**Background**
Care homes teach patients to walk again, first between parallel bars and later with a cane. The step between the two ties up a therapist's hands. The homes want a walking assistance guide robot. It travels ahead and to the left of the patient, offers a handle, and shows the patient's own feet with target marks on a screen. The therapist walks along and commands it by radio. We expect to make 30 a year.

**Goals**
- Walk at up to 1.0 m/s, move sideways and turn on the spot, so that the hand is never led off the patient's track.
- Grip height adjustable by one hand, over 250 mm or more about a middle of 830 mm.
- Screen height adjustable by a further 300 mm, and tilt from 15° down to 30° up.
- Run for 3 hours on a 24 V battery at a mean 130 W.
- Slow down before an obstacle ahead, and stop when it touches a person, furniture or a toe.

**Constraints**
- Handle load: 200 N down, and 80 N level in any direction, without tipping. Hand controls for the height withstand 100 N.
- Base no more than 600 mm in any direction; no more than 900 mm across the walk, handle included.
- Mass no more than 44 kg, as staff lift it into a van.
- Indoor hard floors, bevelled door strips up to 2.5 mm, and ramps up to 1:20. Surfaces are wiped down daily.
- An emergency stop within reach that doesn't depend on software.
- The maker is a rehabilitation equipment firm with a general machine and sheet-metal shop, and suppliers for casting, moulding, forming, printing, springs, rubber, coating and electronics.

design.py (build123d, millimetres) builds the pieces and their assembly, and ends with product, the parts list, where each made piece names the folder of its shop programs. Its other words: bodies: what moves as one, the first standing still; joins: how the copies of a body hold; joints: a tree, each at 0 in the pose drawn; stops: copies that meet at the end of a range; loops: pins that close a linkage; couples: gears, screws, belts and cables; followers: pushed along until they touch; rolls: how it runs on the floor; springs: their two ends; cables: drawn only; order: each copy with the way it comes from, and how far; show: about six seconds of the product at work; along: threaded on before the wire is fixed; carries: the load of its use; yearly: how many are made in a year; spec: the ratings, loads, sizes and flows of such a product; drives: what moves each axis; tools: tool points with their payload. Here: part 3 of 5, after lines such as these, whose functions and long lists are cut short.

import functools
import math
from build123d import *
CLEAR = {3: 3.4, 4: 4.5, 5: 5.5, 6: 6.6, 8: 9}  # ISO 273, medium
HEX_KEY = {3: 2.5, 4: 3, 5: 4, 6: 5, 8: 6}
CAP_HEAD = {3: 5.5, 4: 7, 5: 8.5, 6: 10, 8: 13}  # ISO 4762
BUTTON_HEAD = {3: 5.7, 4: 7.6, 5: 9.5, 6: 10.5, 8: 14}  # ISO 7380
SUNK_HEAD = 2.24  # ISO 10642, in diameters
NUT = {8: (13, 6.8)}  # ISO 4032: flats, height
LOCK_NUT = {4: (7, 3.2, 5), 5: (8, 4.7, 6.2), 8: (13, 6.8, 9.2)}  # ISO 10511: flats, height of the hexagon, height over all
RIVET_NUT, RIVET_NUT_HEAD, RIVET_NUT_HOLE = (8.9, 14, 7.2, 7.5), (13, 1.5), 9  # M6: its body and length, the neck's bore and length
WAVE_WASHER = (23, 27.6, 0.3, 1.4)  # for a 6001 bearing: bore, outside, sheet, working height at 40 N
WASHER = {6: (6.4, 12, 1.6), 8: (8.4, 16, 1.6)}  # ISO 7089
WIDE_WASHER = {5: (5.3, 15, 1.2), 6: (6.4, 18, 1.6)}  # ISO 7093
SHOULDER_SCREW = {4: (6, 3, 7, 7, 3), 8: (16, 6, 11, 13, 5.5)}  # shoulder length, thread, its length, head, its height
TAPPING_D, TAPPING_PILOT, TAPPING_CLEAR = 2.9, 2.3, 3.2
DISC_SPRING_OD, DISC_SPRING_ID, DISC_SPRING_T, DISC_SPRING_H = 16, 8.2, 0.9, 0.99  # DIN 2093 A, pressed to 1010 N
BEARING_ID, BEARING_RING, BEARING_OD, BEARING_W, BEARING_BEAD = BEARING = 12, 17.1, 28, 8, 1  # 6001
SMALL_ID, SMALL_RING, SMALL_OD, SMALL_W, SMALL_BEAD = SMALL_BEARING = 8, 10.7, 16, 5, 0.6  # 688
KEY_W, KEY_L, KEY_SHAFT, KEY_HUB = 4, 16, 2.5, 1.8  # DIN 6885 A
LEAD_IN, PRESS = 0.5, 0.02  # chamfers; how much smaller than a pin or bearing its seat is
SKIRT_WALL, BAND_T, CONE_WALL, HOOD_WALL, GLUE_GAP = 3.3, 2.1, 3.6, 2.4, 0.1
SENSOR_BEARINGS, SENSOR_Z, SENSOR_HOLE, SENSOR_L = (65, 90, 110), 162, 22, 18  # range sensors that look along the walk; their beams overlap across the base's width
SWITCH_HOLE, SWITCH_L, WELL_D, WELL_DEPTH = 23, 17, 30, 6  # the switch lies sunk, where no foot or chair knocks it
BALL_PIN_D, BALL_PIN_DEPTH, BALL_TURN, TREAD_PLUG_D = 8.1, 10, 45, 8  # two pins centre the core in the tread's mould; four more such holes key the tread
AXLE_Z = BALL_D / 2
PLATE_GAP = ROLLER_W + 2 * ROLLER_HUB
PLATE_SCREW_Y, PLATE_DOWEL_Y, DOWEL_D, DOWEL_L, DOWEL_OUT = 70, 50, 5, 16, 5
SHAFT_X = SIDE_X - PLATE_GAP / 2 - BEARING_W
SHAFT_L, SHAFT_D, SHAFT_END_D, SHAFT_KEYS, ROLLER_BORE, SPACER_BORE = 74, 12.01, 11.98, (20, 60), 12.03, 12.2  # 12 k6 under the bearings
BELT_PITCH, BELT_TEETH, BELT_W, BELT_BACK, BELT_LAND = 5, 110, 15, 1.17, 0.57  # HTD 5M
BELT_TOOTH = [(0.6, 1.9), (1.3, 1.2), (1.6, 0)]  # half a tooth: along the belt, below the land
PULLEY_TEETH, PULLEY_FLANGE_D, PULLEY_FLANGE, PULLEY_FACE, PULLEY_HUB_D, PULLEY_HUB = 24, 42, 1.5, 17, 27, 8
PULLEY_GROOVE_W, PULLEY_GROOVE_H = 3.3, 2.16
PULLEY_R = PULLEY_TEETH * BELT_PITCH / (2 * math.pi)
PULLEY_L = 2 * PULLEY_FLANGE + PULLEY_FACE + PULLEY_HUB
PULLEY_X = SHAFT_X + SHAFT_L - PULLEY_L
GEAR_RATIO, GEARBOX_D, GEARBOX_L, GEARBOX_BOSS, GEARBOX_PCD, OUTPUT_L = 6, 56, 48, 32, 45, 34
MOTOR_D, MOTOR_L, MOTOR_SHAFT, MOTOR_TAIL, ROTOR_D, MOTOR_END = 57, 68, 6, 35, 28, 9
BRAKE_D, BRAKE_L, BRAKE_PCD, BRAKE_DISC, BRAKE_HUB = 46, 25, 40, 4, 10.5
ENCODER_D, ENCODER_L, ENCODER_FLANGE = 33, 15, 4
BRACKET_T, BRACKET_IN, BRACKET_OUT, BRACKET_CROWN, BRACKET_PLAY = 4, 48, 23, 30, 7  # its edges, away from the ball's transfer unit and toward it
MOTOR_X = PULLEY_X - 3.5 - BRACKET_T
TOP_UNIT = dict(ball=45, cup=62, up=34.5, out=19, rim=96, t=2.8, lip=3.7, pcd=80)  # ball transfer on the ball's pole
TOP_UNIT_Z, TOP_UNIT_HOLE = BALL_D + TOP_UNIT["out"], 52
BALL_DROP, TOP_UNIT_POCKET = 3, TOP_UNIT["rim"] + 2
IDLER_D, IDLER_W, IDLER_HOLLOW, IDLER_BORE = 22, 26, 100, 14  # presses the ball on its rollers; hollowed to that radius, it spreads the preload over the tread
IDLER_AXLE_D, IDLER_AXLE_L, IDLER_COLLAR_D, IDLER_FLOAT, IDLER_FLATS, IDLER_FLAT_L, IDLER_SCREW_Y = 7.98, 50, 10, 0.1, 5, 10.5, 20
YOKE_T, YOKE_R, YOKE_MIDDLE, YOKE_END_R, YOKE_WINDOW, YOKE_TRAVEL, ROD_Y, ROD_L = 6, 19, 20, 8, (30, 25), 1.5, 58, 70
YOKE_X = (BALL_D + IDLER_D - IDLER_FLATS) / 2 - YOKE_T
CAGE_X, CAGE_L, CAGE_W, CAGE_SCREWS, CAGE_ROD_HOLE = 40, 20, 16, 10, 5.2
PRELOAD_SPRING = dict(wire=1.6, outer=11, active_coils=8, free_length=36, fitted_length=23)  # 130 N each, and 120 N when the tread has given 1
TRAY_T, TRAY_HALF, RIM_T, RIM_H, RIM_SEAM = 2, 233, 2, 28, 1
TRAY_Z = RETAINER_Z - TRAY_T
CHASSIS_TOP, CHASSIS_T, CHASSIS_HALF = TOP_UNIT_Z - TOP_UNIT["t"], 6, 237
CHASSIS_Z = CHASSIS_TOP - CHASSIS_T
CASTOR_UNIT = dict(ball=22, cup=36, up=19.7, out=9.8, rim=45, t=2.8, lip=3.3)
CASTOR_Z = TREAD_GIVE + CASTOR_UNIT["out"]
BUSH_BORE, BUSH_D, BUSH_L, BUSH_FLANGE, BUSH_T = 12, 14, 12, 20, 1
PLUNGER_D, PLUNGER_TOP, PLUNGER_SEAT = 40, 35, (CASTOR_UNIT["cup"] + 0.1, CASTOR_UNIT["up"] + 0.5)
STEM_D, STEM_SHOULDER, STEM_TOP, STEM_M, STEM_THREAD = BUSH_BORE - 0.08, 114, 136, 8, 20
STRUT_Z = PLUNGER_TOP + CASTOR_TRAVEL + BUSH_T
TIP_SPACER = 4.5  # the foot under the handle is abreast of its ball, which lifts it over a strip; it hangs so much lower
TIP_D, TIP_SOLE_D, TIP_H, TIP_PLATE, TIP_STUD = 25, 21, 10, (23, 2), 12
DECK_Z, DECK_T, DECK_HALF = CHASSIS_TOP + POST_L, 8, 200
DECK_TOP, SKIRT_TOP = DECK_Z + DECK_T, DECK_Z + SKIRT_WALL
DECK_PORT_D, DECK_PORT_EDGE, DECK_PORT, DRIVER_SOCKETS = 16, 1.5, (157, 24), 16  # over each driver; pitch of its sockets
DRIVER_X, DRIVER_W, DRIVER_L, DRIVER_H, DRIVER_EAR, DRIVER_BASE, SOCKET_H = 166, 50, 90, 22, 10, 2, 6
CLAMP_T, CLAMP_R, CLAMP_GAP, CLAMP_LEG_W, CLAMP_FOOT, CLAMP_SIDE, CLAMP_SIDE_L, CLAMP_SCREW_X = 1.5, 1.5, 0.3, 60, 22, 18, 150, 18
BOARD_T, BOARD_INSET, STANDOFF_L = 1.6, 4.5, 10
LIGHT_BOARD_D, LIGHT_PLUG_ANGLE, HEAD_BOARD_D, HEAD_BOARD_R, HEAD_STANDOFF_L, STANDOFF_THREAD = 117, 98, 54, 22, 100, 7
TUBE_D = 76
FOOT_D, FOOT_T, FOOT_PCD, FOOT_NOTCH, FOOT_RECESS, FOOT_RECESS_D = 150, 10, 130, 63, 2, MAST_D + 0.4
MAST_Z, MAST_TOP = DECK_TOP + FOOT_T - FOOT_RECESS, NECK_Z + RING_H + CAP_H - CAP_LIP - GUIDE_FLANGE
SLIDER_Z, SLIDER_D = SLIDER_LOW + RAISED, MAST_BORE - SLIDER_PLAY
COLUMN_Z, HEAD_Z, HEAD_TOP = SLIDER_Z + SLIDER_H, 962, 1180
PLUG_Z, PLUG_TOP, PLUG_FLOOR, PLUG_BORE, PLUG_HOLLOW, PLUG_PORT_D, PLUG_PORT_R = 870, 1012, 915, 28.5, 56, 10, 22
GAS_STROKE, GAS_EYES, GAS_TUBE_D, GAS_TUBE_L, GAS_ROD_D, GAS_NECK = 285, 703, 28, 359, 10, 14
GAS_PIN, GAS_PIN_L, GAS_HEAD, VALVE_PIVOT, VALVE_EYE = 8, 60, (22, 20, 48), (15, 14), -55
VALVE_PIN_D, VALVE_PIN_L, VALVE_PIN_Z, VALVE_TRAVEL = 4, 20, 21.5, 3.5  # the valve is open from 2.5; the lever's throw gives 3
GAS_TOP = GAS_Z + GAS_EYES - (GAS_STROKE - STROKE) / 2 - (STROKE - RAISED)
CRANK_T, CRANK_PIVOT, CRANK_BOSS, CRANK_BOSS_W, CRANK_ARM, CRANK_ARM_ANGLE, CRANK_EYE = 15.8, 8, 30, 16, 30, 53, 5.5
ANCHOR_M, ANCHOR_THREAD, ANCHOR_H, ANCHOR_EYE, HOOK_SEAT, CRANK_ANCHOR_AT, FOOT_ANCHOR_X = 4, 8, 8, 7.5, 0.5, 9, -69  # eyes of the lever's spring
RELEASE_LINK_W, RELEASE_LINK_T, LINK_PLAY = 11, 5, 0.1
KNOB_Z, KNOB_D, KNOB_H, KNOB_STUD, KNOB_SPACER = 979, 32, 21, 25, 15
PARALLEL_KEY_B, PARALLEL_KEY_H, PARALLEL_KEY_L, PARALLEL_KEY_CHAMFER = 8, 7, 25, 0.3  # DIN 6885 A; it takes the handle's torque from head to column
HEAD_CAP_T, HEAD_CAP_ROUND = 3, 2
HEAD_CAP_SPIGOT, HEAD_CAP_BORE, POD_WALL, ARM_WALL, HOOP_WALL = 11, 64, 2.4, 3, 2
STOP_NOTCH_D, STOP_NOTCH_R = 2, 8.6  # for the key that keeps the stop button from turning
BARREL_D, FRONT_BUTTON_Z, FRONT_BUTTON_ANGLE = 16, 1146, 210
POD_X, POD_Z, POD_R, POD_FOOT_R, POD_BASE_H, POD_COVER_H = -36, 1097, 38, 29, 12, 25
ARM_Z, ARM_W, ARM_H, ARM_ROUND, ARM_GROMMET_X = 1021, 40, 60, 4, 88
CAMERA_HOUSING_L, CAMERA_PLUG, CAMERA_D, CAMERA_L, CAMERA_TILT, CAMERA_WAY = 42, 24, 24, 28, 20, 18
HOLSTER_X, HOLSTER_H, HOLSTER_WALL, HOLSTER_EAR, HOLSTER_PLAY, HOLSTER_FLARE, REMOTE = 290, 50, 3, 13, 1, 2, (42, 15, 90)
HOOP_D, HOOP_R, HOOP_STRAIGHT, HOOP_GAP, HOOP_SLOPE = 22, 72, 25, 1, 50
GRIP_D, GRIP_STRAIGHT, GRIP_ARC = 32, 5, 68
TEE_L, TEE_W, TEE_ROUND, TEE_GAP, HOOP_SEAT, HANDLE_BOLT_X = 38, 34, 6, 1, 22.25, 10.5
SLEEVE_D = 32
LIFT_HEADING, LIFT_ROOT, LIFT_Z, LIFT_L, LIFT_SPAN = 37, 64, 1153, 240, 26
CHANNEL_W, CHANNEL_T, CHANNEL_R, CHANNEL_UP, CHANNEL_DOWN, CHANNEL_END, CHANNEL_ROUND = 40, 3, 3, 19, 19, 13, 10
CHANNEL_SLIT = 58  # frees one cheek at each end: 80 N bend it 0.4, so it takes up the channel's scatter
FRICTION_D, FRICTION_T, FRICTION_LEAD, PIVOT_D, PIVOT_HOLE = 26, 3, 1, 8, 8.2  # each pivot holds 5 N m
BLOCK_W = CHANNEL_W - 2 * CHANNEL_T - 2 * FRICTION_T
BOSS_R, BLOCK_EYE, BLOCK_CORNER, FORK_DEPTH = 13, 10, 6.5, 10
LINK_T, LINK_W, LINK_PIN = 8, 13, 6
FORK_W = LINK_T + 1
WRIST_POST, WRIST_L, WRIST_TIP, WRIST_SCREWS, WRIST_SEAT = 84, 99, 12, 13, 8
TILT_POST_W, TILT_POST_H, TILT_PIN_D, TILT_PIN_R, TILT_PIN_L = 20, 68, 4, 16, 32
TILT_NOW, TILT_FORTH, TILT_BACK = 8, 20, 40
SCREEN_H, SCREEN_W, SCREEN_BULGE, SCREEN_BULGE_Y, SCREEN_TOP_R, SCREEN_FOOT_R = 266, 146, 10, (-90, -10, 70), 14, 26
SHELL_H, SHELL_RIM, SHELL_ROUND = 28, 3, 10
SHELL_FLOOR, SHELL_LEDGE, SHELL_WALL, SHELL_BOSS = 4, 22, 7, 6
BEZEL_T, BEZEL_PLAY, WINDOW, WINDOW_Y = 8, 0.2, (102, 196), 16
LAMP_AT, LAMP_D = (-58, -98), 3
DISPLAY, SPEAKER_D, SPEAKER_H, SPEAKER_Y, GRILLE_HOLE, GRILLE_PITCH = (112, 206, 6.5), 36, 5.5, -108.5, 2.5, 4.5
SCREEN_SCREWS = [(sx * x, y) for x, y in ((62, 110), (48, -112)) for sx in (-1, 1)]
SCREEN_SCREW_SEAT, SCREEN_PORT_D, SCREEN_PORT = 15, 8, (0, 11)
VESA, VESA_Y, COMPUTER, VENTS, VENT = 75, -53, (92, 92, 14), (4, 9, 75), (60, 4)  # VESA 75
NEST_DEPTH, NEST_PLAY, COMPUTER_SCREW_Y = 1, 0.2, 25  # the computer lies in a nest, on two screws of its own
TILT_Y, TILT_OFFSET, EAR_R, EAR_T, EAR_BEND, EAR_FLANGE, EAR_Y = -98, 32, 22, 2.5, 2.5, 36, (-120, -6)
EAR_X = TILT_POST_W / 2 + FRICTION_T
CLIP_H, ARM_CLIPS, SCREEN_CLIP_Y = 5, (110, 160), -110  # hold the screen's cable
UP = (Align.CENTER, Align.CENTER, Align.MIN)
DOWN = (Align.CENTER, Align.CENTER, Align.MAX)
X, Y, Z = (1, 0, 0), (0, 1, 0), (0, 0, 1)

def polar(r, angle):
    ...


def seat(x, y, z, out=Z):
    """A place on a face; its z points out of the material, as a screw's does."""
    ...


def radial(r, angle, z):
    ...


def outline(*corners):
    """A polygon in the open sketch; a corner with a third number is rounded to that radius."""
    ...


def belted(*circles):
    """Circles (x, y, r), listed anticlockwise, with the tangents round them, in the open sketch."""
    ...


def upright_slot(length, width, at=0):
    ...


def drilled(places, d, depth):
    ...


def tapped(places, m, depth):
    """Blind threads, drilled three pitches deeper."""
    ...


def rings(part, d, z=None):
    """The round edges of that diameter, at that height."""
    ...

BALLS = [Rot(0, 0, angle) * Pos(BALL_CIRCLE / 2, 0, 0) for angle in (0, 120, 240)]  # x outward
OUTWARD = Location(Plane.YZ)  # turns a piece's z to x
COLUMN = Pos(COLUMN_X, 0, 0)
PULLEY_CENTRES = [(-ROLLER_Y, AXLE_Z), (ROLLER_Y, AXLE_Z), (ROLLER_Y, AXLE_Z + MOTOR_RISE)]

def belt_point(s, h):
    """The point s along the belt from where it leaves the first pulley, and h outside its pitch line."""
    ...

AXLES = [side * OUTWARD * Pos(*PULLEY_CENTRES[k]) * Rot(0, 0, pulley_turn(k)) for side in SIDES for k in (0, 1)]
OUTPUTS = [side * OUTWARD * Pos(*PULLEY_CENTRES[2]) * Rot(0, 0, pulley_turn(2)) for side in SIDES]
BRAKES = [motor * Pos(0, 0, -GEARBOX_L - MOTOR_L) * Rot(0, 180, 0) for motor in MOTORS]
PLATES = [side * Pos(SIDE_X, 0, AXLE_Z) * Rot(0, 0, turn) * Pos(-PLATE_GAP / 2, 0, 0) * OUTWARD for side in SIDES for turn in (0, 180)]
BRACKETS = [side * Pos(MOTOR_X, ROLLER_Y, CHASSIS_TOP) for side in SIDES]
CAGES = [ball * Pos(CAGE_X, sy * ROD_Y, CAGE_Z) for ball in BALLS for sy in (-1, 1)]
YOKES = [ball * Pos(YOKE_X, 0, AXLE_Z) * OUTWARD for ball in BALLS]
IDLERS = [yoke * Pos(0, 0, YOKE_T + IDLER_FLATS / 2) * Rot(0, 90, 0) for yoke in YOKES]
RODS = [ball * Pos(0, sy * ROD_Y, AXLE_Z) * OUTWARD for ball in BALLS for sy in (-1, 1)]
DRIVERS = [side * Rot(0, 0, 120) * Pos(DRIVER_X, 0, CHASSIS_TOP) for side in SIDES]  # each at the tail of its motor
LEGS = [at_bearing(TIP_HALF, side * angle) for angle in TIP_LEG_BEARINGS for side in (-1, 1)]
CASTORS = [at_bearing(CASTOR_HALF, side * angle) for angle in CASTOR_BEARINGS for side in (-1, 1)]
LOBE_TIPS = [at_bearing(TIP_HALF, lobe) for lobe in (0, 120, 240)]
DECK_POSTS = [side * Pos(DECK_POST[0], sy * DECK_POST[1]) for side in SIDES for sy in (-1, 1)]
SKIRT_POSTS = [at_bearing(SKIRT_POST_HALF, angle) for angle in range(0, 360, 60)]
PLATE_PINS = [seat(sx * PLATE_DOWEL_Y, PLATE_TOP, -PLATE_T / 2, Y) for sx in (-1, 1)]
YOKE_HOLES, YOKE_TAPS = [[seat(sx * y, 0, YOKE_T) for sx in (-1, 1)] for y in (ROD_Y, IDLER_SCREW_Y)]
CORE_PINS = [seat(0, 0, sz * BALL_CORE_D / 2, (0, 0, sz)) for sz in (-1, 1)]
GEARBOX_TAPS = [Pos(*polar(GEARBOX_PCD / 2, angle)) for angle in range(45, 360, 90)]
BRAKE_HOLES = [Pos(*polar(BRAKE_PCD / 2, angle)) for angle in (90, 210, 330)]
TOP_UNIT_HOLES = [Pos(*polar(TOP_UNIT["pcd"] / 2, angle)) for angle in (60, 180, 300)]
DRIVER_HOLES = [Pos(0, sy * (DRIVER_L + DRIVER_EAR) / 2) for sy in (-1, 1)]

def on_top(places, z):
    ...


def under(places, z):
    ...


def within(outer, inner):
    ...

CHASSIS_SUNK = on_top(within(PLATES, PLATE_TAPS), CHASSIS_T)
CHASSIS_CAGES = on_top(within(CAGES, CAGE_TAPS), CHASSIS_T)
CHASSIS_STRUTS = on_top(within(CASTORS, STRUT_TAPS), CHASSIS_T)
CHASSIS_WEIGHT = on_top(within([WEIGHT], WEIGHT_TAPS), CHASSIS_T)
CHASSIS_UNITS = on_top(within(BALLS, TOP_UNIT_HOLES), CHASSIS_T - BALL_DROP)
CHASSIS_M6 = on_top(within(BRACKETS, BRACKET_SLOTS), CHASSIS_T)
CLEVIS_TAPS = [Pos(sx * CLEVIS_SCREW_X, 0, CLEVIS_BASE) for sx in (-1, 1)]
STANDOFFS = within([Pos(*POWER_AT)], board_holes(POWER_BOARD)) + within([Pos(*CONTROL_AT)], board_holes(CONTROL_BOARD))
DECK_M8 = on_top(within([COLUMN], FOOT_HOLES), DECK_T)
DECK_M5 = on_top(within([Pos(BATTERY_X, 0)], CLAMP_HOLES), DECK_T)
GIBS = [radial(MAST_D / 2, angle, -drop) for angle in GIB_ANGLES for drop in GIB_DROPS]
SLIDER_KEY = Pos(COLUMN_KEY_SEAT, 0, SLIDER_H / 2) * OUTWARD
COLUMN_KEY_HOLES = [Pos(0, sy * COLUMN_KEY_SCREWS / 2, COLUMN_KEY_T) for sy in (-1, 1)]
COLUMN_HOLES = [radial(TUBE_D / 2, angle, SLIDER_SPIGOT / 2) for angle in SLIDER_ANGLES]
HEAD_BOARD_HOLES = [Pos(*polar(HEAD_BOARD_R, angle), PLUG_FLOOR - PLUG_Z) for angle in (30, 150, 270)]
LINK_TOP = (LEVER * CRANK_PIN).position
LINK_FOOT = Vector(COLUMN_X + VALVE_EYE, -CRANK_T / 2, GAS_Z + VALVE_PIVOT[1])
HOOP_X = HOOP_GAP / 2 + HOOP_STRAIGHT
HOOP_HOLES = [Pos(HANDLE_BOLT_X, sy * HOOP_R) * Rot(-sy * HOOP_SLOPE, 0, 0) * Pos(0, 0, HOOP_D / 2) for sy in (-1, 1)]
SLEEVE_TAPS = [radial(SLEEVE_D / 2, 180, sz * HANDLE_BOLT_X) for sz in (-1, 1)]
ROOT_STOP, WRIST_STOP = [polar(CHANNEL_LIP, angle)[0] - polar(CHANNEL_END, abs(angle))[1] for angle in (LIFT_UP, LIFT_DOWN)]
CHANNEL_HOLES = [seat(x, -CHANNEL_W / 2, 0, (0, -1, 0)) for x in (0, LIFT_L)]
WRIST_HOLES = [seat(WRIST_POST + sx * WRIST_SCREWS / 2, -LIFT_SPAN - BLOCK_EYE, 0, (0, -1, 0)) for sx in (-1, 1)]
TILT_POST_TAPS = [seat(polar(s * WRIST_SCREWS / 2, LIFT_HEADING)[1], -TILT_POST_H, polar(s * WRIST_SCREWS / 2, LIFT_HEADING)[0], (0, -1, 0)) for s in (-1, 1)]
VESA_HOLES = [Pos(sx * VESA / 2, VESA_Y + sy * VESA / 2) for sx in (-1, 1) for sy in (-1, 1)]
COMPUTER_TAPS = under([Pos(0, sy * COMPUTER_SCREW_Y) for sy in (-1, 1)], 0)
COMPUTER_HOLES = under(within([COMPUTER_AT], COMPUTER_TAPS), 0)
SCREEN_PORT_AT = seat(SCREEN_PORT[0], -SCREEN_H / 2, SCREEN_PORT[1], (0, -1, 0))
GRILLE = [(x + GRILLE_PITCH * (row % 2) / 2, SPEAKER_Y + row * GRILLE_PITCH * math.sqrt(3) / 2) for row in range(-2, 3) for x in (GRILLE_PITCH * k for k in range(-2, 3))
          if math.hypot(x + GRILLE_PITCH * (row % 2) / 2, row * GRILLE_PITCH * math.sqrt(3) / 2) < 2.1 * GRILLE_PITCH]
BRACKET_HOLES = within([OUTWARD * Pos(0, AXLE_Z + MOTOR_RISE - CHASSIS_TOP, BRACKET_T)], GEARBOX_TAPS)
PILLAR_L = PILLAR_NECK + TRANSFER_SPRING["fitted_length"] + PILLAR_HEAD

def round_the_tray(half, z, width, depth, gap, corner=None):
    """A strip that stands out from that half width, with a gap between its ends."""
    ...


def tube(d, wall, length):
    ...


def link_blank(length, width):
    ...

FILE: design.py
def make_hoop():
    """Half of the ring handle; the bolts of the tee pass through one end, and the sleeve covers the other."""
    with BuildPart() as hoop:
        with BuildSketch(Plane.YZ.offset(HOOP_X)) as section:
            with Locations((-HOOP_R, 0)):
                Circle(HOOP_D / 2)
                Circle(HOOP_D / 2 - HOOP_WALL, mode=Mode.SUBTRACT)
        revolve(section.sketch, Axis((HOOP_X, 0, 0), Z), 180)
        extrude(hoop.faces().filter_by(GeomType.PLANE), HOOP_STRAIGHT, dir=(-1, 0, 0))
        drilled([hole * Pos(0, 0, 1) for hole in HOOP_HOLES], CLEAR[6], HOOP_D + 2)
    return hoop.part


def make_hoop_sleeve():
    with BuildPart() as sleeve:
        Cylinder(SLEEVE_D / 2, TEE_L)
        Hole(HOOP_SEAT / 2)
        fillet(rings(sleeve, SLEEVE_D), 3)
        chamfer(rings(sleeve, HOOP_SEAT), LEAD_IN)
        drilled(SLEEVE_TAPS, 5, SLEEVE_D / 2)
    return sleeve.part


# ---------------------------------------------------------------- screen arm and screen
def block_outline(*corners):
    """Side view of a block of the screen arm: the boss of the friction pivot on a body with these corners."""
    with BuildSketch() as shape:
        outline(*corners)
        Circle(BOSS_R)
        fillet(shape.vertices().filter_by(lambda v: abs(math.hypot(v.X, v.Y) - BOSS_R) < 0.001 and abs(v.Y - corners[0][1]) < 0.001), BLOCK_CORNER)
    return shape.sketch


def root_outline():
    back, foot = math.sqrt(TUBE_D ** 2 - BLOCK_W ** 2) / 2 - LIFT_ROOT, -LIFT_SPAN - BLOCK_EYE
    return block_outline((back, ROOT_STOP), (back, foot), (BOSS_R, foot, BLOCK_EYE), (BOSS_R, 0), (0, 0), (0, ROOT_STOP))


def wrist_outline():
    foot = -LIFT_SPAN - BLOCK_EYE
    return block_outline((WRIST_L, WRIST_STOP), (0, WRIST_STOP), (-BOSS_R, 0), (-BOSS_R, foot, BLOCK_EYE), (BOSS_R, foot, 20), (WRIST_L, WRIST_STOP - WRIST_TIP, 4))


def arm_block(shape, way):
    """Bored for the friction pivot and the link's pin, and forked toward the arm."""
    with BuildPart() as block:
        extrude(shape, BLOCK_W / 2, both=True)
        Hole(PIVOT_HOLE / 2)
        with Locations((0, -LIFT_SPAN)):
            Hole((LINK_PIN - PRESS) / 2)
        with Locations((way * (BOSS_R - FORK_DEPTH), 0)):
            Box(2 * BOSS_R, 4 * LIFT_SPAN, FORK_W, mode=Mode.SUBTRACT)
    return block.part


def make_root_block():
    with BuildPart() as block:
        add(arm_block(root_outline(), 1))
        with Locations((-LIFT_ROOT, 0)):
            Cylinder(TUBE_D / 2, 4 * LIFT_SPAN, rotation=(90, 0, 0), mode=Mode.SUBTRACT)  # saddle on the head tube
    return block.part


WRIST_SINK = LIFT_SPAN + BLOCK_EYE + WRIST_STOP - WRIST_SEAT


def make_wrist_block():
    with BuildPart() as block:
        add(arm_block(wrist_outline(), -1))
        drilled(WRIST_HOLES, 10, WRIST_SINK)
        drilled(WRIST_HOLES, CLEAR[5], WRIST_SINK + WRIST_SEAT)
    return block.part


def make_screen_arm():
    """A channel, open below, over the link and the screen's cable."""
    half = [(CHANNEL_W / 2, CHANNEL_UP, CHANNEL_R + CHANNEL_T), (CHANNEL_W / 2, -CHANNEL_DOWN), (CHANNEL_W / 2 - CHANNEL_T, -CHANNEL_DOWN), (CHANNEL_W / 2 - CHANNEL_T, CHANNEL_UP - CHANNEL_T, CHANNEL_R)]
    with BuildPart() as arm:
        with BuildSketch(Plane.YZ.offset(-CHANNEL_END)):
            outline(*half, *[(-y, *rest) for y, *rest in half[::-1]])
        extrude(amount=LIFT_L + 2 * CHANNEL_END)
        fillet(arm.edges().filter_by(Axis.Y).group_by(Axis.Z)[0], CHANNEL_ROUND)
        with Locations(*[(x, CHANNEL_W / 2, CHANNEL_UP) for x in (-CHANNEL_END, LIFT_L + CHANNEL_END)]):
            Box(2 * CHANNEL_SLIT, 2 * (CHANNEL_R + CHANNEL_T), 2 * (CHANNEL_R + CHANNEL_T), mode=Mode.SUBTRACT)
        drilled(CHANNEL_HOLES, PIVOT_HOLE, CHANNEL_W)
    return arm.part


ARM_LINK_HOLES = [Pos(x, 0, LINK_T) for x in (0, LIFT_L)]


def make_arm_link():
    with BuildPart() as link:
        extrude(link_blank(LIFT_L, LINK_W), LINK_T, dir=Z)
        drilled(ARM_LINK_HOLES, LINK_PIN + LINK_PLAY, LINK_T)
    return link.part


def make_friction_washer():
    with BuildPart() as washer:
        Cylinder(FRICTION_D / 2, FRICTION_T, align=UP)
        chamfer(rings(washer, FRICTION_D, FRICTION_T), FRICTION_LEAD)  # leads the cheek on
        Hole(WASHER[PIVOT_D][0] / 2)
    return washer.part


def tilt_post_outline():
    with BuildSketch() as shape:
        Rectangle(TILT_POST_W, TILT_POST_H, align=(Align.CENTER, Align.MAX))
        Circle(BOSS_R)
        fillet(shape.vertices().filter_by(lambda v: -BOSS_R < v.Y < -1), BLOCK_CORNER)
    return shape.sketch


def make_tilt_post():
    with BuildPart() as post:
        extrude(tilt_post_outline(), TILT_POST_W / 2, both=True)
        Hole(PIVOT_HOLE / 2)
        with Locations((0, -TILT_PIN_R)):
            Hole((TILT_PIN_D - PRESS) / 2)
        tapped(TILT_POST_TAPS, 5, 14)
    return post.part


def ear_shape(root):
    """The ear of a screen bracket, along the screen (x) and out from its back (y), from y = root. The arc slot ends the tilt."""
    slot, trim = TILT_PIN_D + 0.6, math.degrees(0.3 / TILT_PIN_R)
    with BuildSketch() as ear:
        outline((EAR_Y[0], root), (EAR_Y[1], root), (EAR_Y[1], 18, 4), (TILT_Y + 8, TILT_OFFSET + EAR_R, EAR_R), (EAR_Y[0], TILT_OFFSET + EAR_R, EAR_R - 2))
        with Locations((TILT_Y, TILT_OFFSET)):
            SlotArc(CenterArc((0, 0), TILT_PIN_R, 180 - TILT_BACK + trim, TILT_BACK + TILT_FORTH - 2 * trim, mode=Mode.PRIVATE), slot, mode=Mode.SUBTRACT)
            Circle(WASHER[PIVOT_D][0] / 2, mode=Mode.SUBTRACT)
    return ear.sketch


def ear_flange(root):
    with BuildSketch() as flange:
        outline((root, EAR_Y[0]), (EAR_X + EAR_FLANGE, EAR_Y[0], 12), (EAR_X + EAR_FLANGE, EAR_Y[1], 5), (root, EAR_Y[1]))
        with Locations(*VESA_HOLES):
            Circle(CLEAR[4] / 2, mode=Mode.SUBTRACT)
    return flange.sketch


def make_right_bracket():
    bend = EAR_T + EAR_BEND
    with BuildPart() as bracket:
        extrude(ear_flange(EAR_X + bend), EAR_T, dir=(0, 0, -1))
        with BuildSketch(Plane((EAR_X, 0, 0), x_dir=Y, z_dir=(-1, 0, 0))):
            add(ear_shape(bend))
        extrude(amount=-EAR_T)
        with BuildSketch(Plane.XY.offset(-bend)) as strip:
            with Locations((EAR_X, EAR_Y[0])):
                Rectangle(EAR_T, EAR_Y[1] - EAR_Y[0], align=(Align.MIN, Align.MIN))
        revolve(strip.sketch, Axis((EAR_X + bend, 0, -bend), Y), 90)
    return bracket.part


def make_left_bracket():
    with BuildPart() as bracket:
        add(make_right_bracket())
        mirror(about=Plane.YZ, mode=Mode.REPLACE)
    return bracket.part


def screen_outline(inset=0):
    side, (low, middle, high) = SCREEN_W / 2, SCREEN_BULGE_Y
    half = [(side, -SCREEN_H / 2, SCREEN_FOOT_R), (side, low, 150), (side + SCREEN_BULGE, middle, 300), (side, high, 150), (side, SCREEN_H / 2, SCREEN_TOP_R)]
    with BuildSketch() as shape:
        outline(*half, *[(-x, *rest) for x, *rest in half[::-1]])
        if inset:
            offset(amount=-inset)
    return shape.sketch


def screen_room():
    with BuildSketch() as room:
        add(screen_outline(SHELL_WALL))
        with Locations(*SCREEN_SCREWS):
            Circle(SHELL_BOSS, mode=Mode.SUBTRACT)
        with Locations(*[(x, y - 10) for x, y in SCREEN_SCREWS if y < 0]):
            Rectangle(2 * SHELL_BOSS, 20, mode=Mode.SUBTRACT)
        with Locations(*[(math.copysign(abs(x) + 5, x), y) for x, y in SCREEN_SCREWS if y > 0]):
            Rectangle(10, 2 * SHELL_BOSS, mode=Mode.SUBTRACT)
        offset(amount=-4.5)
        offset(amount=4.5)  # corners that a cutter leaves
    return room.sketch


def computer_nest():
    with BuildSketch() as nest:
        with Locations((0, VESA_Y)):
            RectangleRounded(COMPUTER[0] + 2 * NEST_PLAY, COMPUTER[1] + 2 * NEST_PLAY, 5)
    return nest.sketch


def screen_vents():
    with BuildSketch() as vents:
        with Locations((0, VENTS[2])):
            with GridLocations(0, VENTS[1], 1, VENTS[0]):
                SlotOverall(*VENT)
    return vents.sketch


def make_screen_shell():
    screws = [seat(x, y, 0, (0, 0, -1)) for x, y in SCREEN_SCREWS]
    with BuildPart() as shell:
        extrude(screen_outline(), SHELL_H, dir=Z)
        fillet(shell.edges().group_by(Axis.Z)[0], SHELL_ROUND)
        for shape, floor in ((screen_outline(SHELL_RIM), SHELL_LEDGE), (screen_room(), SHELL_FLOOR), (computer_nest(), SHELL_FLOOR - NEST_DEPTH), (screen_vents(), 0)):
            with BuildSketch(Plane.XY.offset(floor)):
                add(shape)
            extrude(amount=SHELL_H, mode=Mode.SUBTRACT)
        drilled(screws, 6.5, SCREEN_SCREW_SEAT)
        drilled(screws, TAPPING_CLEAR, SHELL_LEDGE)
        drilled(on_top(VESA_HOLES, SHELL_FLOOR), CLEAR[4], SHELL_FLOOR)
        drilled(COMPUTER_HOLES, CLEAR[3], SHELL_FLOOR)
        drilled([SCREEN_PORT_AT], SCREEN_PORT_D, SHELL_WALL + 2)
    return shell.part


def bezel_pockets():
    """The window, the rebate for the display and the speaker's recess."""
    with BuildSketch() as window:
        with Locations((0, WINDOW_Y)):
            RectangleRounded(*WINDOW, 3.5)
    with BuildSketch() as rebate:
        with Locations((0, WINDOW_Y)):
            RectangleRounded(DISPLAY[0] + 1, DISPLAY[1] + 1, 3.5)
    with BuildSketch() as recess:
        with Locations((0, SPEAKER_Y)):
            Circle(SPEAKER_D / 2 + 0.2)
    return window.sketch, rebate.sketch, recess.sketch


BEZEL_PILOT = 6.5


def make_bezel():
    with BuildPart() as bezel:
        extrude(screen_outline(SHELL_RIM + BEZEL_PLAY), BEZEL_T, dir=Z)
        fillet(bezel.edges().group_by(Axis.Z)[-1], 2)
        for shape, depth in zip(bezel_pockets(), (BEZEL_T, DISPLAY[2], DISPLAY[2])):
            extrude(shape, depth, dir=Z, mode=Mode.SUBTRACT)
        drilled([Pos(x, y, BEZEL_T) for x, y in GRILLE], GRILLE_HOLE, BEZEL_T)
        drilled([Pos(*LAMP_AT, BEZEL_T)], LAMP_D, BEZEL_T)
        drilled([seat(x, y, 0, (0, 0, -1)) for x, y in SCREEN_SCREWS], TAPPING_PILOT, BEZEL_PILOT)
    return bezel.part


# ---------------------------------------------------------------- bought parts
def shank(d, length, top=0):
    with BuildSketch(Plane.XZ) as section:
        outline((0, top), (d / 2, top), (d / 2, 0.1 * d - length), (0.4 * d, -length), (0, -length))
    revolve(section.sketch, Axis.Z)


def socket(flats, top, depth):
    with BuildSketch(Plane.XY.offset(top)) as hexagon:
        RegularPolygon(flats / 2, 6, major_radius=False)
    extrude(hexagon.sketch, -depth, mode=Mode.SUBTRACT)


def make_cap_screw(m, length):
    with BuildPart() as screw:
        Cylinder(CAP_HEAD[m] / 2, m, align=UP)
        shank(m, length)
        socket(HEX_KEY[m], m, 0.55 * m)
    return screw.part


def make_button_screw(m, length):
    r, h = BUTTON_HEAD[m] / 2, 0.55 * m
    with BuildPart() as screw:
        with BuildSketch(Plane.XZ):
            with BuildLine():
                Polyline((0.45 * r, h), (0, h), (0, 0), (r, 0), (r, 0.15 * h))
                RadiusArc((r, 0.15 * h), (0.45 * r, h), -r)
            make_face()
        revolve(axis=Axis.Z)
        shank(m, length)
        socket(0.62 * m, h, 0.6 * h)
    return screw.part


def make_sunk_screw(m, length):
    with BuildPart() as screw:
        Cone(m / 2, SUNK_HEAD * m / 2, (SUNK_HEAD - 1) * m / 2, align=DOWN)
        shank(m, length)
        socket(0.6 * m, 0, 0.38 * m)
    return screw.part


def make_set_screw(m, length):
    with BuildPart() as screw:
        shank(m, length)
        socket(m / 2, 0, 0.4 * m)
    return screw.part


def make_tapping_screw(length):
    with BuildPart() as screw:
        with BuildSketch(Plane.XZ):
            outline((0, 2.4), (2.75, 2.4, 1.2), (2.75, 0), (TAPPING_D / 2, 0), (TAPPING_D / 2, 2.3 - length), (0.3, -length), (0, -length))
        revolve(axis=Axis.Z)
    return screw.part


def make_shoulder_screw(d):
    length, m, thread, head, high = SHOULDER_SCREW[d]
    with BuildPart() as screw:
        Cylinder(d / 2, length, align=UP)
        with Locations((0, 0, length)):
            Cylinder(head / 2, high, align=UP)
        shank(m, thread)
        socket(d / 2, length + high, high / 2)
    return screw.part


def make_lock_nut(m):
    flats, hexagon, high = LOCK_NUT[m]
    with BuildPart() as nut:
        with BuildSketch():
            RegularPolygon(flats / 2, 6, major_radius=False)
        extrude(amount=hexagon)
        Cylinder(0.45 * flats, high, align=UP)
        Hole(m / 2)
    return nut.part


def make_rivet_nut():
    body, length, neck, neck_length = RIVET_NUT
    with BuildPart() as nut:
        Cylinder(RIVET_NUT_HEAD[0] / 2, RIVET_NUT_HEAD[1], align=UP)
        Cylinder(body / 2, length, align=DOWN)
        chamfer(rings(nut, body, -length), 0.4)
        Hole(3)
        drilled([Pos(0, 0, RIVET_NUT_HEAD[1])], neck, RIVET_NUT_HEAD[1] + neck_length)
    return nut.part


def make_wave_washer():
    bore, d, t, high = WAVE_WASHER
    rim = lambda r: Edge.make_spline([(*polar(r, angle), (high - t) / 2 * (1 + polar(1, 3 * angle)[0])) for angle in range(0, 360, 10)], periodic=True)
    with BuildPart() as washer:
        extrude(Face.make_surface_from_curves(rim(bore / 2), rim(d / 2)), t, dir=Z)
    return washer.part


def make_spring_anchor():
    with BuildPart() as anchor:
        with BuildSketch():
            RegularPolygon(3.5, 6, major_radius=False)
        extrude(amount=2.5)
        with BuildSketch(Plane.XZ):
            Rectangle(4, ANCHOR_H, align=(Align.CENTER, Align.MIN))
            with Locations((0, ANCHOR_H)):
                Circle(ANCHOR_EYE / 2)
                Circle(1.5, mode=Mode.SUBTRACT)
        extrude(amount=1, both=True)
        shank(ANCHOR_M, ANCHOR_THREAD)
    return anchor.part


def make_sleeve(bore, d, length):
    with BuildPart() as sleeve:
        Cylinder(d / 2, length, align=UP)
        Hole(bore / 2)
    return sleeve.part


def make_bearing_ring(sizes, outer):
    inside, between, outside, width, ball = sizes
    bore, d, bead = (between, outside, ball + 0.05) if outer else (inside, between - 0.1, ball)
    with BuildPart() as ring:
        tube(d, (d - bore) / 2, width)
        with Locations((0, 0, width / 2)):
            Torus(between / 2, bead, mode=Mode.SUBTRACT if outer else Mode.ADD)
    return ring.part


def make_dowel(d, length):
    with BuildPart() as pin:
        Cylinder(d / 2, length, align=UP)
        chamfer(pin.edges().filter_by(GeomType.CIRCLE), 0.1 * d)
    return pin.part


def make_pull_dowel(d, length):
    with BuildPart() as pin:
        add(make_dowel(d, length))
        tapped([Pos(0, 0, length)], 5, 8)
    return pin.part


def make_cable_clip():
    """The cable runs along x."""
    with BuildPart() as clip:
        Box(12, 12, 1, align=UP)
        with BuildSketch(Plane.YZ):
            Rectangle(4, CLIP_H, align=(Align.CENTER, Align.MIN))
            with Locations((0, CLIP_H)):
                Circle(3.8)
                Circle(2.55, mode=Mode.SUBTRACT)
                Rectangle(3, CLIP_H, align=(Align.CENTER, Align.MIN), mode=Mode.SUBTRACT)
        extrude(amount=3, both=True)
    return clip.part


def make_cable_grip():
    with BuildPart() as bush:
        Cylinder(PLUG_PORT_D / 2 + 0.75, 2, align=UP)
        Cylinder(PLUG_PORT_D / 2, 12, align=DOWN)
        Hole(3.25)
    return bush.part


def make_disc_spring():
    with BuildPart() as disc:
        with BuildSketch(Plane.XZ):
            outline((DISC_SPRING_OD / 2, 0), (DISC_SPRING_OD / 2, DISC_SPRING_T), (DISC_SPRING_ID / 2, DISC_SPRING_H), (DISC_SPRING_ID / 2, DISC_SPRING_H - DISC_SPRING_T))
        revolve(axis=Axis.Z)
    return disc.part


def make_standoff(length):
    with BuildPart() as standoff:
        with BuildSketch():
            RegularPolygon(5.5 / 2, 6, major_radius=False)
        extrude(amount=length)
        shank(3, 6)
        drilled([Pos(0, 0, length)], 3, STANDOFF_THREAD)
    return standoff.part


def make_key():
    with BuildPart() as key:
        extrude(upright_slot(KEY_L, KEY_W), KEY_W, dir=Z)
    return key.part


def make_parallel_key_key():
    with BuildPart() as key:
        with BuildSketch():
            SlotOverall(PARALLEL_KEY_L, PARALLEL_KEY_B)
        extrude(amount=PARALLEL_KEY_H)
        chamfer(key.faces().sort_by(Axis.Z)[0].edges() + key.faces().sort_by(Axis.Z)[-1].edges(), PARALLEL_KEY_CHAMFER)
    return key.part


def make_pulley():
    rim = PULLEY_R - BELT_LAND
    with BuildPart() as pulley:
        with BuildSketch(Plane.XY.offset(PULLEY_FLANGE)):
            Circle(rim)
            with PolarLocations(rim, PULLEY_TEETH):
                Rectangle(2 * PULLEY_GROOVE_H, PULLEY_GROOVE_W, mode=Mode.SUBTRACT)
        extrude(amount=PULLEY_FACE)
        with Locations((0, 0, 0), (0, 0, PULLEY_FLANGE + PULLEY_FACE)):
            Cylinder(PULLEY_FLANGE_D / 2, PULLEY_FLANGE, align=UP)
        Cylinder(PULLEY_HUB_D / 2, PULLEY_L, align=UP)
        Hole(BEARING_ID / 2)
        Box(BEARING_ID / 2 + KEY_HUB, KEY_W, 3 * PULLEY_L, align=(Align.MIN, Align.CENTER, Align.CENTER), mode=Mode.SUBTRACT)
        drilled([PULLEY_TAP], 5, PULLEY_HUB_D / 2)
    return pulley.part


PULLEY_TAP = radial(PULLEY_HUB_D / 2, 90, PULLEY_L - PULLEY_HUB / 2)


def make_belt():
    tooth = [(-u, h) for u, h in BELT_TOOTH[::-1]] + BELT_TOOTH
    with BuildPart() as belt:
        with BuildSketch():
            belted(*[(*centre, PULLEY_R + BELT_BACK) for centre in PULLEY_CENTRES])
            Polygon(*[belt_point((n + 0.5) * BELT_PITCH + u, -BELT_LAND - h) for n in range(BELT_TEETH) for u, h in tooth], align=None, mode=Mode.SUBTRACT)
        extrude(amount=BELT_W / 2, both=True)
    return belt.part


def make_gearbox():
    with BuildPart() as box:
        Cylinder(GEARBOX_D / 2, GEARBOX_L, align=DOWN)
        chamfer(box.edges().filter_by(GeomType.CIRCLE), LEAD_IN)
        Cylinder(GEARBOX_BOSS / 2, 3, align=UP)
        Hole(BEARING_ID / 2 + 0.05)
        drilled([Pos(0, 0, -GEARBOX_L / 2)], GEARBOX_D - 14, GEARBOX_L / 2 - 4)  # room of the planets
        drilled(GEARBOX_TAPS, 5, 10)
    return box.part


OUTPUT_KEY = SHAFT_X + SHAFT_KEYS[1] - MOTOR_X


def make_gearbox_output():
    with BuildPart() as output:
        with Locations((0, 0, -GEARBOX_L / 2 - 0.1)):
            Cylinder(GEARBOX_D / 2 - 8, 8, align=DOWN)  # planet carrier
            Cylinder(SHAFT_END_D / 2, GEARBOX_L / 2 + 0.1 + OUTPUT_L, align=UP)
        chamfer(output.edges().sort_by(Axis.Z)[-1], LEAD_IN)
        with BuildSketch(Plane.YZ.offset(BEARING_ID / 2 - KEY_SHAFT)):
            with Locations((0, OUTPUT_KEY)):
                SlotOverall(KEY_L, KEY_W, rotation=90)
        extrude(amount=KEY_W, mode=Mode.SUBTRACT)
    return output.part

def make_motor_stator():
    with BuildPart() as stator:
        Cylinder(MOTOR_D / 2, MOTOR_L, align=DOWN)
        chamfer(stator.edges().filter_by(GeomType.CIRCLE), 1)
        Hole(MOTOR_SHAFT / 2 + 0.05)
        drilled([Pos(0, 0, -MOTOR_END)], ROTOR_D + 1, MOTOR_L - 2 * MOTOR_END)
        drilled(under(BRAKE_HOLES, -MOTOR_L), 3, 8)
    return stator.part


def make_motor_rotor():
    sun = GEARBOX_L / 2 - 8.3
    with BuildPart() as rotor:
        with Locations((0, 0, sun)):
            Cylinder(MOTOR_SHAFT / 2, sun + MOTOR_L + MOTOR_TAIL, align=DOWN)
            Cylinder(5, 10, align=DOWN)  # sun pinion
        with Locations((0, 0, -MOTOR_L / 2)):
            Cylinder(ROTOR_D / 2, MOTOR_L - 2 * MOTOR_END - 0.2)
        with Locations((0, MOTOR_SHAFT / 2, -MOTOR_L - BRAKE_DISC)):
            Box(2, 1.6, 2 * BRAKE_DISC - 1)  # key of the brake's hub
    return rotor.part


def make_brake():
    with BuildPart() as brake:
        with Locations((0, 0, BRAKE_DISC)):
            Cylinder(BRAKE_D / 2, BRAKE_L - BRAKE_DISC, align=UP)
        with Locations(*BRAKE_HOLES):
            Cylinder(2.5, BRAKE_DISC, align=UP)
            Hole(1.6)
        Hole(BRAKE_HUB / 2 + 0.5)
    return brake.part


def make_brake_disc():
    with BuildPart() as disc:
        Cylinder(BRAKE_PCD / 2 - 3.5, BRAKE_DISC, align=UP)
        Cylinder(BRAKE_HUB / 2, 2 * BRAKE_DISC, align=UP)
        Hole(MOTOR_SHAFT / 2)
        Box(2, MOTOR_SHAFT / 2 + 1, 2 * BRAKE_DISC, align=(Align.CENTER, Align.MIN, Align.MIN), mode=Mode.SUBTRACT)
    return disc.part


def make_encoder():
    with BuildPart() as encoder:
        Cylinder(BRAKE_D / 2, ENCODER_FLANGE, align=UP)
        Cylinder(ENCODER_D / 2, ENCODER_L, align=UP)
        drilled([Pos(0, 0, ENCODER_L - 3)], ENCODER_D - 5, ENCODER_L - 5)
        drilled([Pos(0, 0, 2)], MOTOR_SHAFT + 1, 2)
        drilled(on_top(BRAKE_HOLES, ENCODER_FLANGE), 3.2, ENCODER_FLANGE)
    return encoder.part


def make_encoder_disc():
    with BuildPart() as disc:
        with Locations((0, 0, 2.2)):
            Cylinder(6, ENCODER_L - 5.4, align=UP)
            Cylinder(ENCODER_D / 2 - 3.5, 1, align=UP)
        Hole(MOTOR_SHAFT / 2)
    return disc.part


def make_top_transfer():
    ball, cup, lip = TOP_UNIT["ball"] / 2, TOP_UNIT["cup"] / 2, TOP_UNIT["lip"]
    with BuildPart() as housing:
        Cylinder(cup, TOP_UNIT["up"], align=UP)
        fillet(housing.edges().group_by(Axis.Z)[-1], 0.24 * cup)
        Cylinder(TOP_UNIT["rim"] / 2, TOP_UNIT["t"], align=DOWN)
        Cone(ball - 0.3, cup + 0.5, lip, align=DOWN)
        with Locations((0, 0, ball - TOP_UNIT["out"])):
            Sphere(ball + 0.02, mode=Mode.SUBTRACT)
        drilled(TOP_UNIT_HOLES, CLEAR[6], TOP_UNIT["t"])
    return housing.part


def make_transfer_ball():
    with BuildPart() as ball:
        with Locations((0, 0, TOP_UNIT["ball"] / 2 - TOP_UNIT["out"])):
            Sphere(TOP_UNIT["ball"] / 2)
    return ball.part


CASTOR_BALL = Pos(0, 0, CASTOR_UNIT["ball"] / 2 - CASTOR_UNIT["out"])


def make_castor_housing():
    ball, cup = CASTOR_UNIT["ball"] / 2, CASTOR_UNIT["cup"] / 2
    with BuildPart() as housing:
        Cylinder(cup, CASTOR_UNIT["up"], align=UP)
        fillet(housing.edges().group_by(Axis.Z)[-1], 0.24 * cup)
        Cylinder(CASTOR_UNIT["rim"] / 2, CASTOR_UNIT["t"], align=DOWN)
        Cone(ball, cup + 0.5, CASTOR_UNIT["lip"], align=DOWN)
        with Locations(CASTOR_BALL):
            Sphere(ball + 0.1, mode=Mode.SUBTRACT)
    return housing.part


def make_castor_ball():
    with BuildPart() as ball:
        with Locations(CASTOR_BALL):
            Sphere(CASTOR_UNIT["ball"] / 2)
    return ball.part


def make_castor_bush():
    with BuildPart() as bush:
        Cylinder(BUSH_D / 2, BUSH_L - BUSH_T, align=DOWN)
        chamfer(rings(bush, BUSH_D, BUSH_T - BUSH_L), LEAD_IN)
        Cylinder(BUSH_FLANGE / 2, BUSH_T, align=UP)
        Hole(BUSH_BORE / 2)
        chamfer(rings(bush, BUSH_BORE, BUSH_T), 0.3)
    return bush.part


def make_anti_tip_foot():
    with BuildPart() as foot:
        Cone(TIP_SOLE_D / 2, TIP_D / 2, TIP_H, align=DOWN)
        fillet(foot.edges().group_by(Axis.Z)[0], 1.5)
        drilled([Pos()], *TIP_PLATE)
    return foot.part


def make_anti_tip_stud():
    with BuildPart() as stud:
        Cylinder(3, TIP_STUD, align=UP)
        chamfer(stud.edges().group_by(Axis.Z)[-1], 0.6)
        Cylinder(TIP_PLATE[0] / 2, TIP_PLATE[1], align=DOWN)
    return stud.part


def make_driver():
    with BuildPart() as driver:
        Box(DRIVER_W, DRIVER_L + 2 * DRIVER_EAR, DRIVER_BASE, align=UP)
        Box(DRIVER_W, DRIVER_L, DRIVER_H, align=UP)
        with Locations((0, 0, DRIVER_H)):
            with GridLocations(0, DRIVER_SOCKETS, 1, 4):
                Box(10, 13, SOCKET_H, align=UP)  # keyed sockets: motor, encoder, control, supply
        drilled(on_top(DRIVER_HOLES, DRIVER_BASE), CLEAR[4], DRIVER_BASE)
    return driver.part


def make_case(size, corner):
    with BuildPart() as case:
        with BuildSketch():
            RectangleRounded(*size[:2], corner)
        extrude(amount=size[2])
    return case.part


def make_computer():
    with BuildPart() as computer:
        add(make_case(COMPUTER, 5))
        drilled(under([Pos(0, -VESA_Y) * hole for hole in VESA_HOLES], 0), 4, 8)
        drilled(COMPUTER_TAPS, 3, 7)
    return computer.part


def make_remote():
    with BuildPart() as remote:
        add(make_case(REMOTE, 4))
        fillet(remote.edges().group_by(Axis.Z)[0] + remote.edges().group_by(Axis.Z)[-1], 3)
        with Locations(*[seat(x, REMOTE[1] / 2, REMOTE[2] - drop, Y) for x, drop in ((-9, 13), (9, 13), (-9, 29), (9, 29))]):
            Cylinder(5.5, 1.5, align=UP)  # start, stop, faster, slower
    return remote.part


def make_camera():
    with BuildPart() as camera:
        Cylinder(CAMERA_D / 2, CAMERA_L, align=DOWN)
        Cone(5, 8, 2, align=DOWN, mode=Mode.SUBTRACT)
    return camera.part


def make_speaker():
    with BuildPart() as speaker:
        with BuildSketch(Plane.XZ):
            outline((0, -SPEAKER_H), (8, -SPEAKER_H), (8, -3), (14.5, -3), (SPEAKER_D / 2, -1), (SPEAKER_D / 2, 0), (15.6, 0), (6, -2), (0, -1.2))
        revolve(axis=Axis.Z)
    return speaker.part


def make_status_lamp():
    with BuildPart() as lamp:
        Cylinder(LAMP_D / 2 - 0.05, BEZEL_T + 1, align=UP)
        fillet(lamp.edges().sort_by(Axis.Z)[-1], 1.2)
        Cylinder(LAMP_D / 2 + 1, 3, align=DOWN)
    return lamp.part


def make_safety_edge(edge):
    """A hollow rubber profile with two contact strips in its nose."""
    return round_the_tray(TRAY_HALF + RIM_T, **edge, corner=4)


def make_gas_tube():
    """Its eye is at the origin."""
    with BuildPart() as cylinder:
        with Locations((0, 0, -GAS_NECK)):
            Cylinder(GAS_TUBE_D / 2, GAS_TUBE_L, align=DOWN)
        chamfer(cylinder.edges().filter_by(GeomType.CIRCLE), 1.5)
        with BuildSketch(Plane.YZ):
            Circle(9)
            Rectangle(12, GAS_NECK, align=(Align.CENTER, Align.MAX))
            Circle(GAS_PIN / 2 + 0.05, mode=Mode.SUBTRACT)
        extrude(amount=5, both=True)
        drilled([seat(0, 0, -GAS_NECK - GAS_TUBE_L, (0, 0, -1))], GAS_ROD_D + 0.1, GAS_TUBE_L - 6)
    return cylinder.part


def make_gas_rod():
    """With the release head, whose eye is at the origin."""
    with BuildPart() as rod:
        with Locations((0, 0, -8)):
            Box(*GAS_HEAD, align=UP)
        fillet(rod.edges().filter_by(Axis.Y).group_by(Axis.Z)[0], 8)
        with BuildSketch(Plane.XZ):
            with Locations((VALVE_PIVOT[0] / 2, VALVE_PIVOT[1])):
                SlotCenterToCenter(VALVE_PIVOT[0], 10)  # cheeks of the lever's pivot
        extrude(amount=GAS_HEAD[1] / 2, both=True)
        with Locations((0, 0, 8)):
            Box(2 * GAS_HEAD[0], 8.6, 17, align=UP, mode=Mode.SUBTRACT)
        with Locations((0, 0, 25)):
            Cylinder(GAS_ROD_D / 2, GAS_EYES - GAS_TUBE_L - 11, align=UP)
        drilled([Pos(0, 0, VALVE_PIN_Z + VALVE_PIN_L + VALVE_TRAVEL)], VALVE_PIN_D + 0.1, VALVE_PIN_L + VALVE_TRAVEL)
        drilled([seat(0, GAS_HEAD[1], 0, Y)], GAS_PIN + 0.1, 2 * GAS_HEAD[1])
        drilled([seat(VALVE_PIVOT[0], GAS_HEAD[1], VALVE_PIVOT[1], Y)], 4.1, 2 * GAS_HEAD[1])
    return rod.part


def make_valve_lever():
    tail = VALVE_PIVOT[0] + 3
    with BuildPart() as lever:
        with Locations(((VALVE_EYE + tail) / 2, 0, VALVE_PIVOT[1])):
            Box(tail - VALVE_EYE, 8, 4)
        with Locations(seat(VALVE_PIVOT[0], 0, VALVE_PIVOT[1], Y)):
            Cylinder(2, GAS_HEAD[1])
        with Locations((0, 0, VALVE_PIVOT[1])):
            Cylinder(1.5, VALVE_PIN_Z - VALVE_PIVOT[1], align=UP)  # presses the valve's pin
        with Locations(seat(VALVE_EYE, 0, VALVE_PIVOT[1], Y)):
            Cylinder(4.5, CRANK_T)
            Cylinder(1.5, CRANK_T, mode=Mode.SUBTRACT)
    return lever.part


def make_star_knob():
    with BuildPart() as knob:
        with BuildSketch(Plane.XY.offset(10)) as star:
            Circle(KNOB_D / 2)
            with PolarLocations(0.56 * KNOB_D, 7):
                Circle(0.15 * KNOB_D, mode=Mode.SUBTRACT)
            fillet(star.vertices(), 0.06 * KNOB_D)
        extrude(amount=KNOB_H - 10)
        with Locations((0, 0, KNOB_H - 0.9 * KNOB_D)):
            Sphere(0.9 * KNOB_D, mode=Mode.INTERSECT)
        Cylinder(6, 10, align=UP)
        shank(6, KNOB_STUD)
    return knob.part


def make_stop_body():
    with BuildPart() as body:
        Cylinder(10, 5, align=UP)
        Cylinder(BARREL_D / 2, 12, align=DOWN)
        Box(STOP_NOTCH_D - 0.6, STOP_NOTCH_R + 0.4, HEAD_CAP_T - 0.5, align=(Align.CENTER, Align.MIN, Align.MAX))  # key
        with Locations((0, 0, -12)):
            Box(11, 11, 16, align=DOWN)  # two NC contacts
        drilled([Pos(0, 0, 5)], 13.4, 5)
    return body.part


def make_stop_head():
    with BuildPart() as head:
        with BuildSketch(Plane.XZ):
            outline((0, 4.2), (6.55, 4.2), (6.55, 13), (15, 13, 1.5), (15, 27, 7), (0, 27))
        revolve(axis=Axis.Z)
    return head.part


def make_button():
    with BuildPart() as button:
        with BuildSketch(Plane.XZ):
            outline((0, -20), (5, -20), (5, -12), (BARREL_D / 2, -12), (BARREL_D / 2, 0), (9.5, 0), (9.5, 3), (8.5, 3), (8.5, 9, 3), (0, 9))
        revolve(axis=Axis.Z)
    return button.part


def make_flat_nut(bore, flats, height=3):
    with BuildPart() as nut:
        with BuildSketch():
            RegularPolygon(flats / 2, 6, major_radius=False)
            Circle(bore / 2, mode=Mode.SUBTRACT)
        extrude(amount=height)
    return nut.part


def snap_in(hole, wall, length):
    """A round body for that hole, with its bezel and two sprung wings behind the wall."""
    r = hole / 2 - 0.15
    with BuildPart() as body:
        Cylinder(hole / 2 + 1.5, 2.2, align=UP)
        fillet(body.edges().group_by(Axis.Z)[-1], 1)
        Cylinder(r, length, align=DOWN)
        with BuildSketch(Plane.XZ):
            half = [(r, -wall), (r + 0.85, -wall - 0.1), (r - 0.35, 1 - length)]
            outline(*half, *[(-x, z) for x, z in half[::-1]])
        extrude(amount=2.5, both=True)
    return body.part


def make_main_switch():
    with BuildPart() as switch:
        add(snap_in(SWITCH_HOLE, HOOD_WALL, SWITCH_L))
        with Locations(Pos(0, 0, 0.4) * Rot(0, 10, 0)):
            Cylinder(9.6, 3, align=UP)  # rocker
    return switch.part


def make_range_sensor():
    with BuildPart() as sensor:
        add(snap_in(SENSOR_HOLE, SKIRT_WALL, SENSOR_L))
        drilled([Pos(0, 0, 3)], 15.5, 1.2)  # the transducer's face
    return sensor.part


def make_charge_socket():
    with BuildPart() as jack:
        Cylinder(6.9, 2, align=UP)
        Cylinder(6, 14, align=DOWN)
        drilled([Pos(0, 0, 2)], 6.3, 10)  # barrel plug 5.5 x 2.5
        with Locations((0, 0, -8)):
            Cylinder(1.2, 8, align=UP)
    return jack.part


def make_grommet():
    with BuildPart() as grommet:
        with BuildSketch(Plane.XZ):
            outline((3.5, 2, 0.4), (8, 2, 0.8), (8, 0), (6, 0), (6, -ARM_WALL), (7, -ARM_WALL), (5.5, -ARM_WALL - 2), (3.5, -ARM_WALL - 2))
        revolve(axis=Axis.Z)
    return grommet.part


def make_grip():
    with BuildPart() as grip:
        with BuildSketch(Plane.XZ):
            with Locations((HOOP_R, 0)):
                Circle(GRIP_D / 2)
                Circle(HOOP_D / 2, mode=Mode.SUBTRACT)
        revolve(axis=Axis.Z, revolution_arc=GRIP_ARC)
        extrude(grip.faces().filter_by(Plane.XZ), GRIP_STRAIGHT, dir=(0, -1, 0))
        fillet([face.outer_wire().edge() for face in grip.faces().filter_by(GeomType.PLANE)], 3)
    return grip.part


# ---------------------------------------------------------------- places of the small parts
def lifted(places, z):
    return [place * Pos(0, 0, z) for place in places]


FLIP = Rot(180, 0, 0)
HEAD = COLUMN * Pos(0, 0, HEAD_Z)
ARM = COLUMN * Pos(0, 0, ARM_Z)
HEAD_CAP = COLUMN * Pos(0, 0, HEAD_TOP)
POD = COLUMN * Pos(0, 0, POD_Z)
BEARINGS = [axle * Pos(0, 0, SHAFT_X + z) for axle in AXLES for z in (0, BEARING_W + PLATE_GAP)]
BALL_CENTRES = within(lifted(BALLS, AXLE_Z), [Rot(BALL_TURN, 0, 0)])
TREAD_PLUGS = lifted(within(BALL_CENTRES, CORE_PINS), -BALL_PIN_DEPTH)
WAVE_WASHERS = lifted(BEARINGS[1::2], BEARING_W)
IDLER_BEARINGS = within(IDLERS, [turn * Pos(0, 0, IDLER_W / 2 - SMALL_W) for turn in (FLIP, Pos())])
IDLER_SCREWS = lifted(within(YOKES, YOKE_TAPS), IDLER_FLATS)
KEYS = [*[axle * Pos(0, 0, SHAFT_X + z) for z in SHAFT_KEYS for axle in AXLES], *lifted(OUTPUTS, MOTOR_X + OUTPUT_KEY)]
KEYS = [place * Pos(BEARING_ID / 2 - KEY_SHAFT, 0, 0) * OUTWARD for place in KEYS]
PULLEYS = lifted(AXLES + OUTPUTS, PULLEY_X)
PULLEY_SCREWS = [place * PULLEY_TAP * Pos(0, 0, (SHAFT_END_D - PULLEY_HUB_D) / 2 + 6) for place in PULLEYS]
PLATE_SCREWS, PLATE_DOWELS = on_top(CHASSIS_SUNK, CHASSIS_TOP), on_top(within(PLATES, PLATE_PINS), CHASSIS_Z + DOWEL_OUT - DOWEL_L)
CAGE_BOLTS = on_top(CHASSIS_CAGES, CHASSIS_TOP)
PILLARS, TRANSFER_SPRINGS = on_top(CHASSIS_UNITS, CHASSIS_TOP - BALL_DROP), on_top(CHASSIS_UNITS, TOP_UNIT_Z)
TOP_UNIT_SCREWS, TOP_UNIT_NUTS = lifted(PILLARS, PILLAR_L), under(CHASSIS_UNITS, CHASSIS_Z)
GEARBOX_SCREWS = within(BRACKETS, BRACKET_HOLES)
BRACKET_WASHERS = on_top(CHASSIS_M6, CHASSIS_TOP + BRACKET_T)
BRACKET_SCREWS = lifted(BRACKET_WASHERS, WASHER[6][2])
BRAKE_SCREWS = lifted(within(BRAKES, BRAKE_HOLES), BRAKE_L + ENCODER_FLANGE)
SPRING_X = CAGE_X - CAGE_L / 2 - PRELOAD_SPRING["fitted_length"]
YOKE_SCREWS, SPRINGS, SPRING_WASHERS = lifted(RODS, YOKE_X + YOKE_T), lifted(RODS, SPRING_X), within(lifted(RODS, SPRING_X), [FLIP])
SPRING_NUTS = lifted(SPRING_WASHERS, WIDE_WASHER[5][2])
RETAINER_SCREWS, LEG_SCREWS = under(CAGES, TRAY_Z), on_top(LEGS, CHASSIS_TOP)
TIPS = on_top(LOBE_TIPS[:1], TRAY_Z - TIP_SPACER) + on_top(LOBE_TIPS[1:] + LEGS, TRAY_Z)
PLUNGERS, CASTOR_SPRINGS, CASTOR_WASHERS = lifted(CASTORS, CASTOR_Z), lifted(CASTORS, PLUNGER_TOP), lifted(CASTORS, CHASSIS_TOP + BUSH_T)
CASTOR_BUSHES = within(CASTORS, [Pos(0, 0, STRUT_Z) * FLIP, Pos(0, 0, CHASSIS_TOP)])
CASTOR_NUTS = within(CASTOR_WASHERS, [Pos(0, 0, WASHER[STEM_M][2] + k * NUT[STEM_M][1]) for k in (0, 1)])
CASTOR_SCREWS, WEIGHT_SCREWS = on_top(CHASSIS_STRUTS, CHASSIS_TOP), on_top(CHASSIS_WEIGHT, CHASSIS_TOP)
POST_SCREWS, DECK_SCREWS, SKIRT_SCREWS = under(DECK_POSTS + SKIRT_POSTS, CHASSIS_Z), on_top(DECK_POSTS, DECK_TOP), on_top(SKIRT_POSTS, SKIRT_TOP + WIDE_WASHER[6][2])
DRIVER_SCREWS = lifted(within(DRIVERS, DRIVER_HOLES), DRIVER_BASE)
BOARD_Z = DECK_TOP + STANDOFF_L
BOARD_SCREWS, CLAMP_SCREWS, FOOT_SCREWS = on_top(STANDOFFS, BOARD_Z + BOARD_T), on_top(DECK_M5, DECK_TOP + CLAMP_T), on_top(DECK_M8, DECK_TOP + FOOT_T)
CLEVIS_SCREWS = under(within([COLUMN], CLEVIS_TAPS), DECK_Z)
SLIDER_SCREWS = within([COLUMN * Pos(0, 0, COLUMN_Z)], COLUMN_HOLES)
COLUMN_KEY = COLUMN * Pos(0, 0, SLIDER_Z) * SLIDER_KEY
KEY_SCREWS, GIB_SCREWS = within([COLUMN_KEY], COLUMN_KEY_HOLES), within([COLUMN * Pos(0, 0, MAST_TOP)], GIBS)
GAS_TOP_PIN = COLUMN * radial(TUBE_D / 2 - 0.3 - GAS_PIN_L, 0, GAS_TOP)
HEAD_STANDOFFS = within([COLUMN * Pos(0, 0, PLUG_Z + k * HEAD_STANDOFF_L) for k in (0, 1)], HEAD_BOARD_HOLES)
HEAD_BOARD = COLUMN * Pos(0, 0, PLUG_FLOOR + 2 * HEAD_STANDOFF_L)
LINK_PINS = [seat(*at, (0, -1, 0)) for at in (LINK_TOP, LINK_FOOT)]
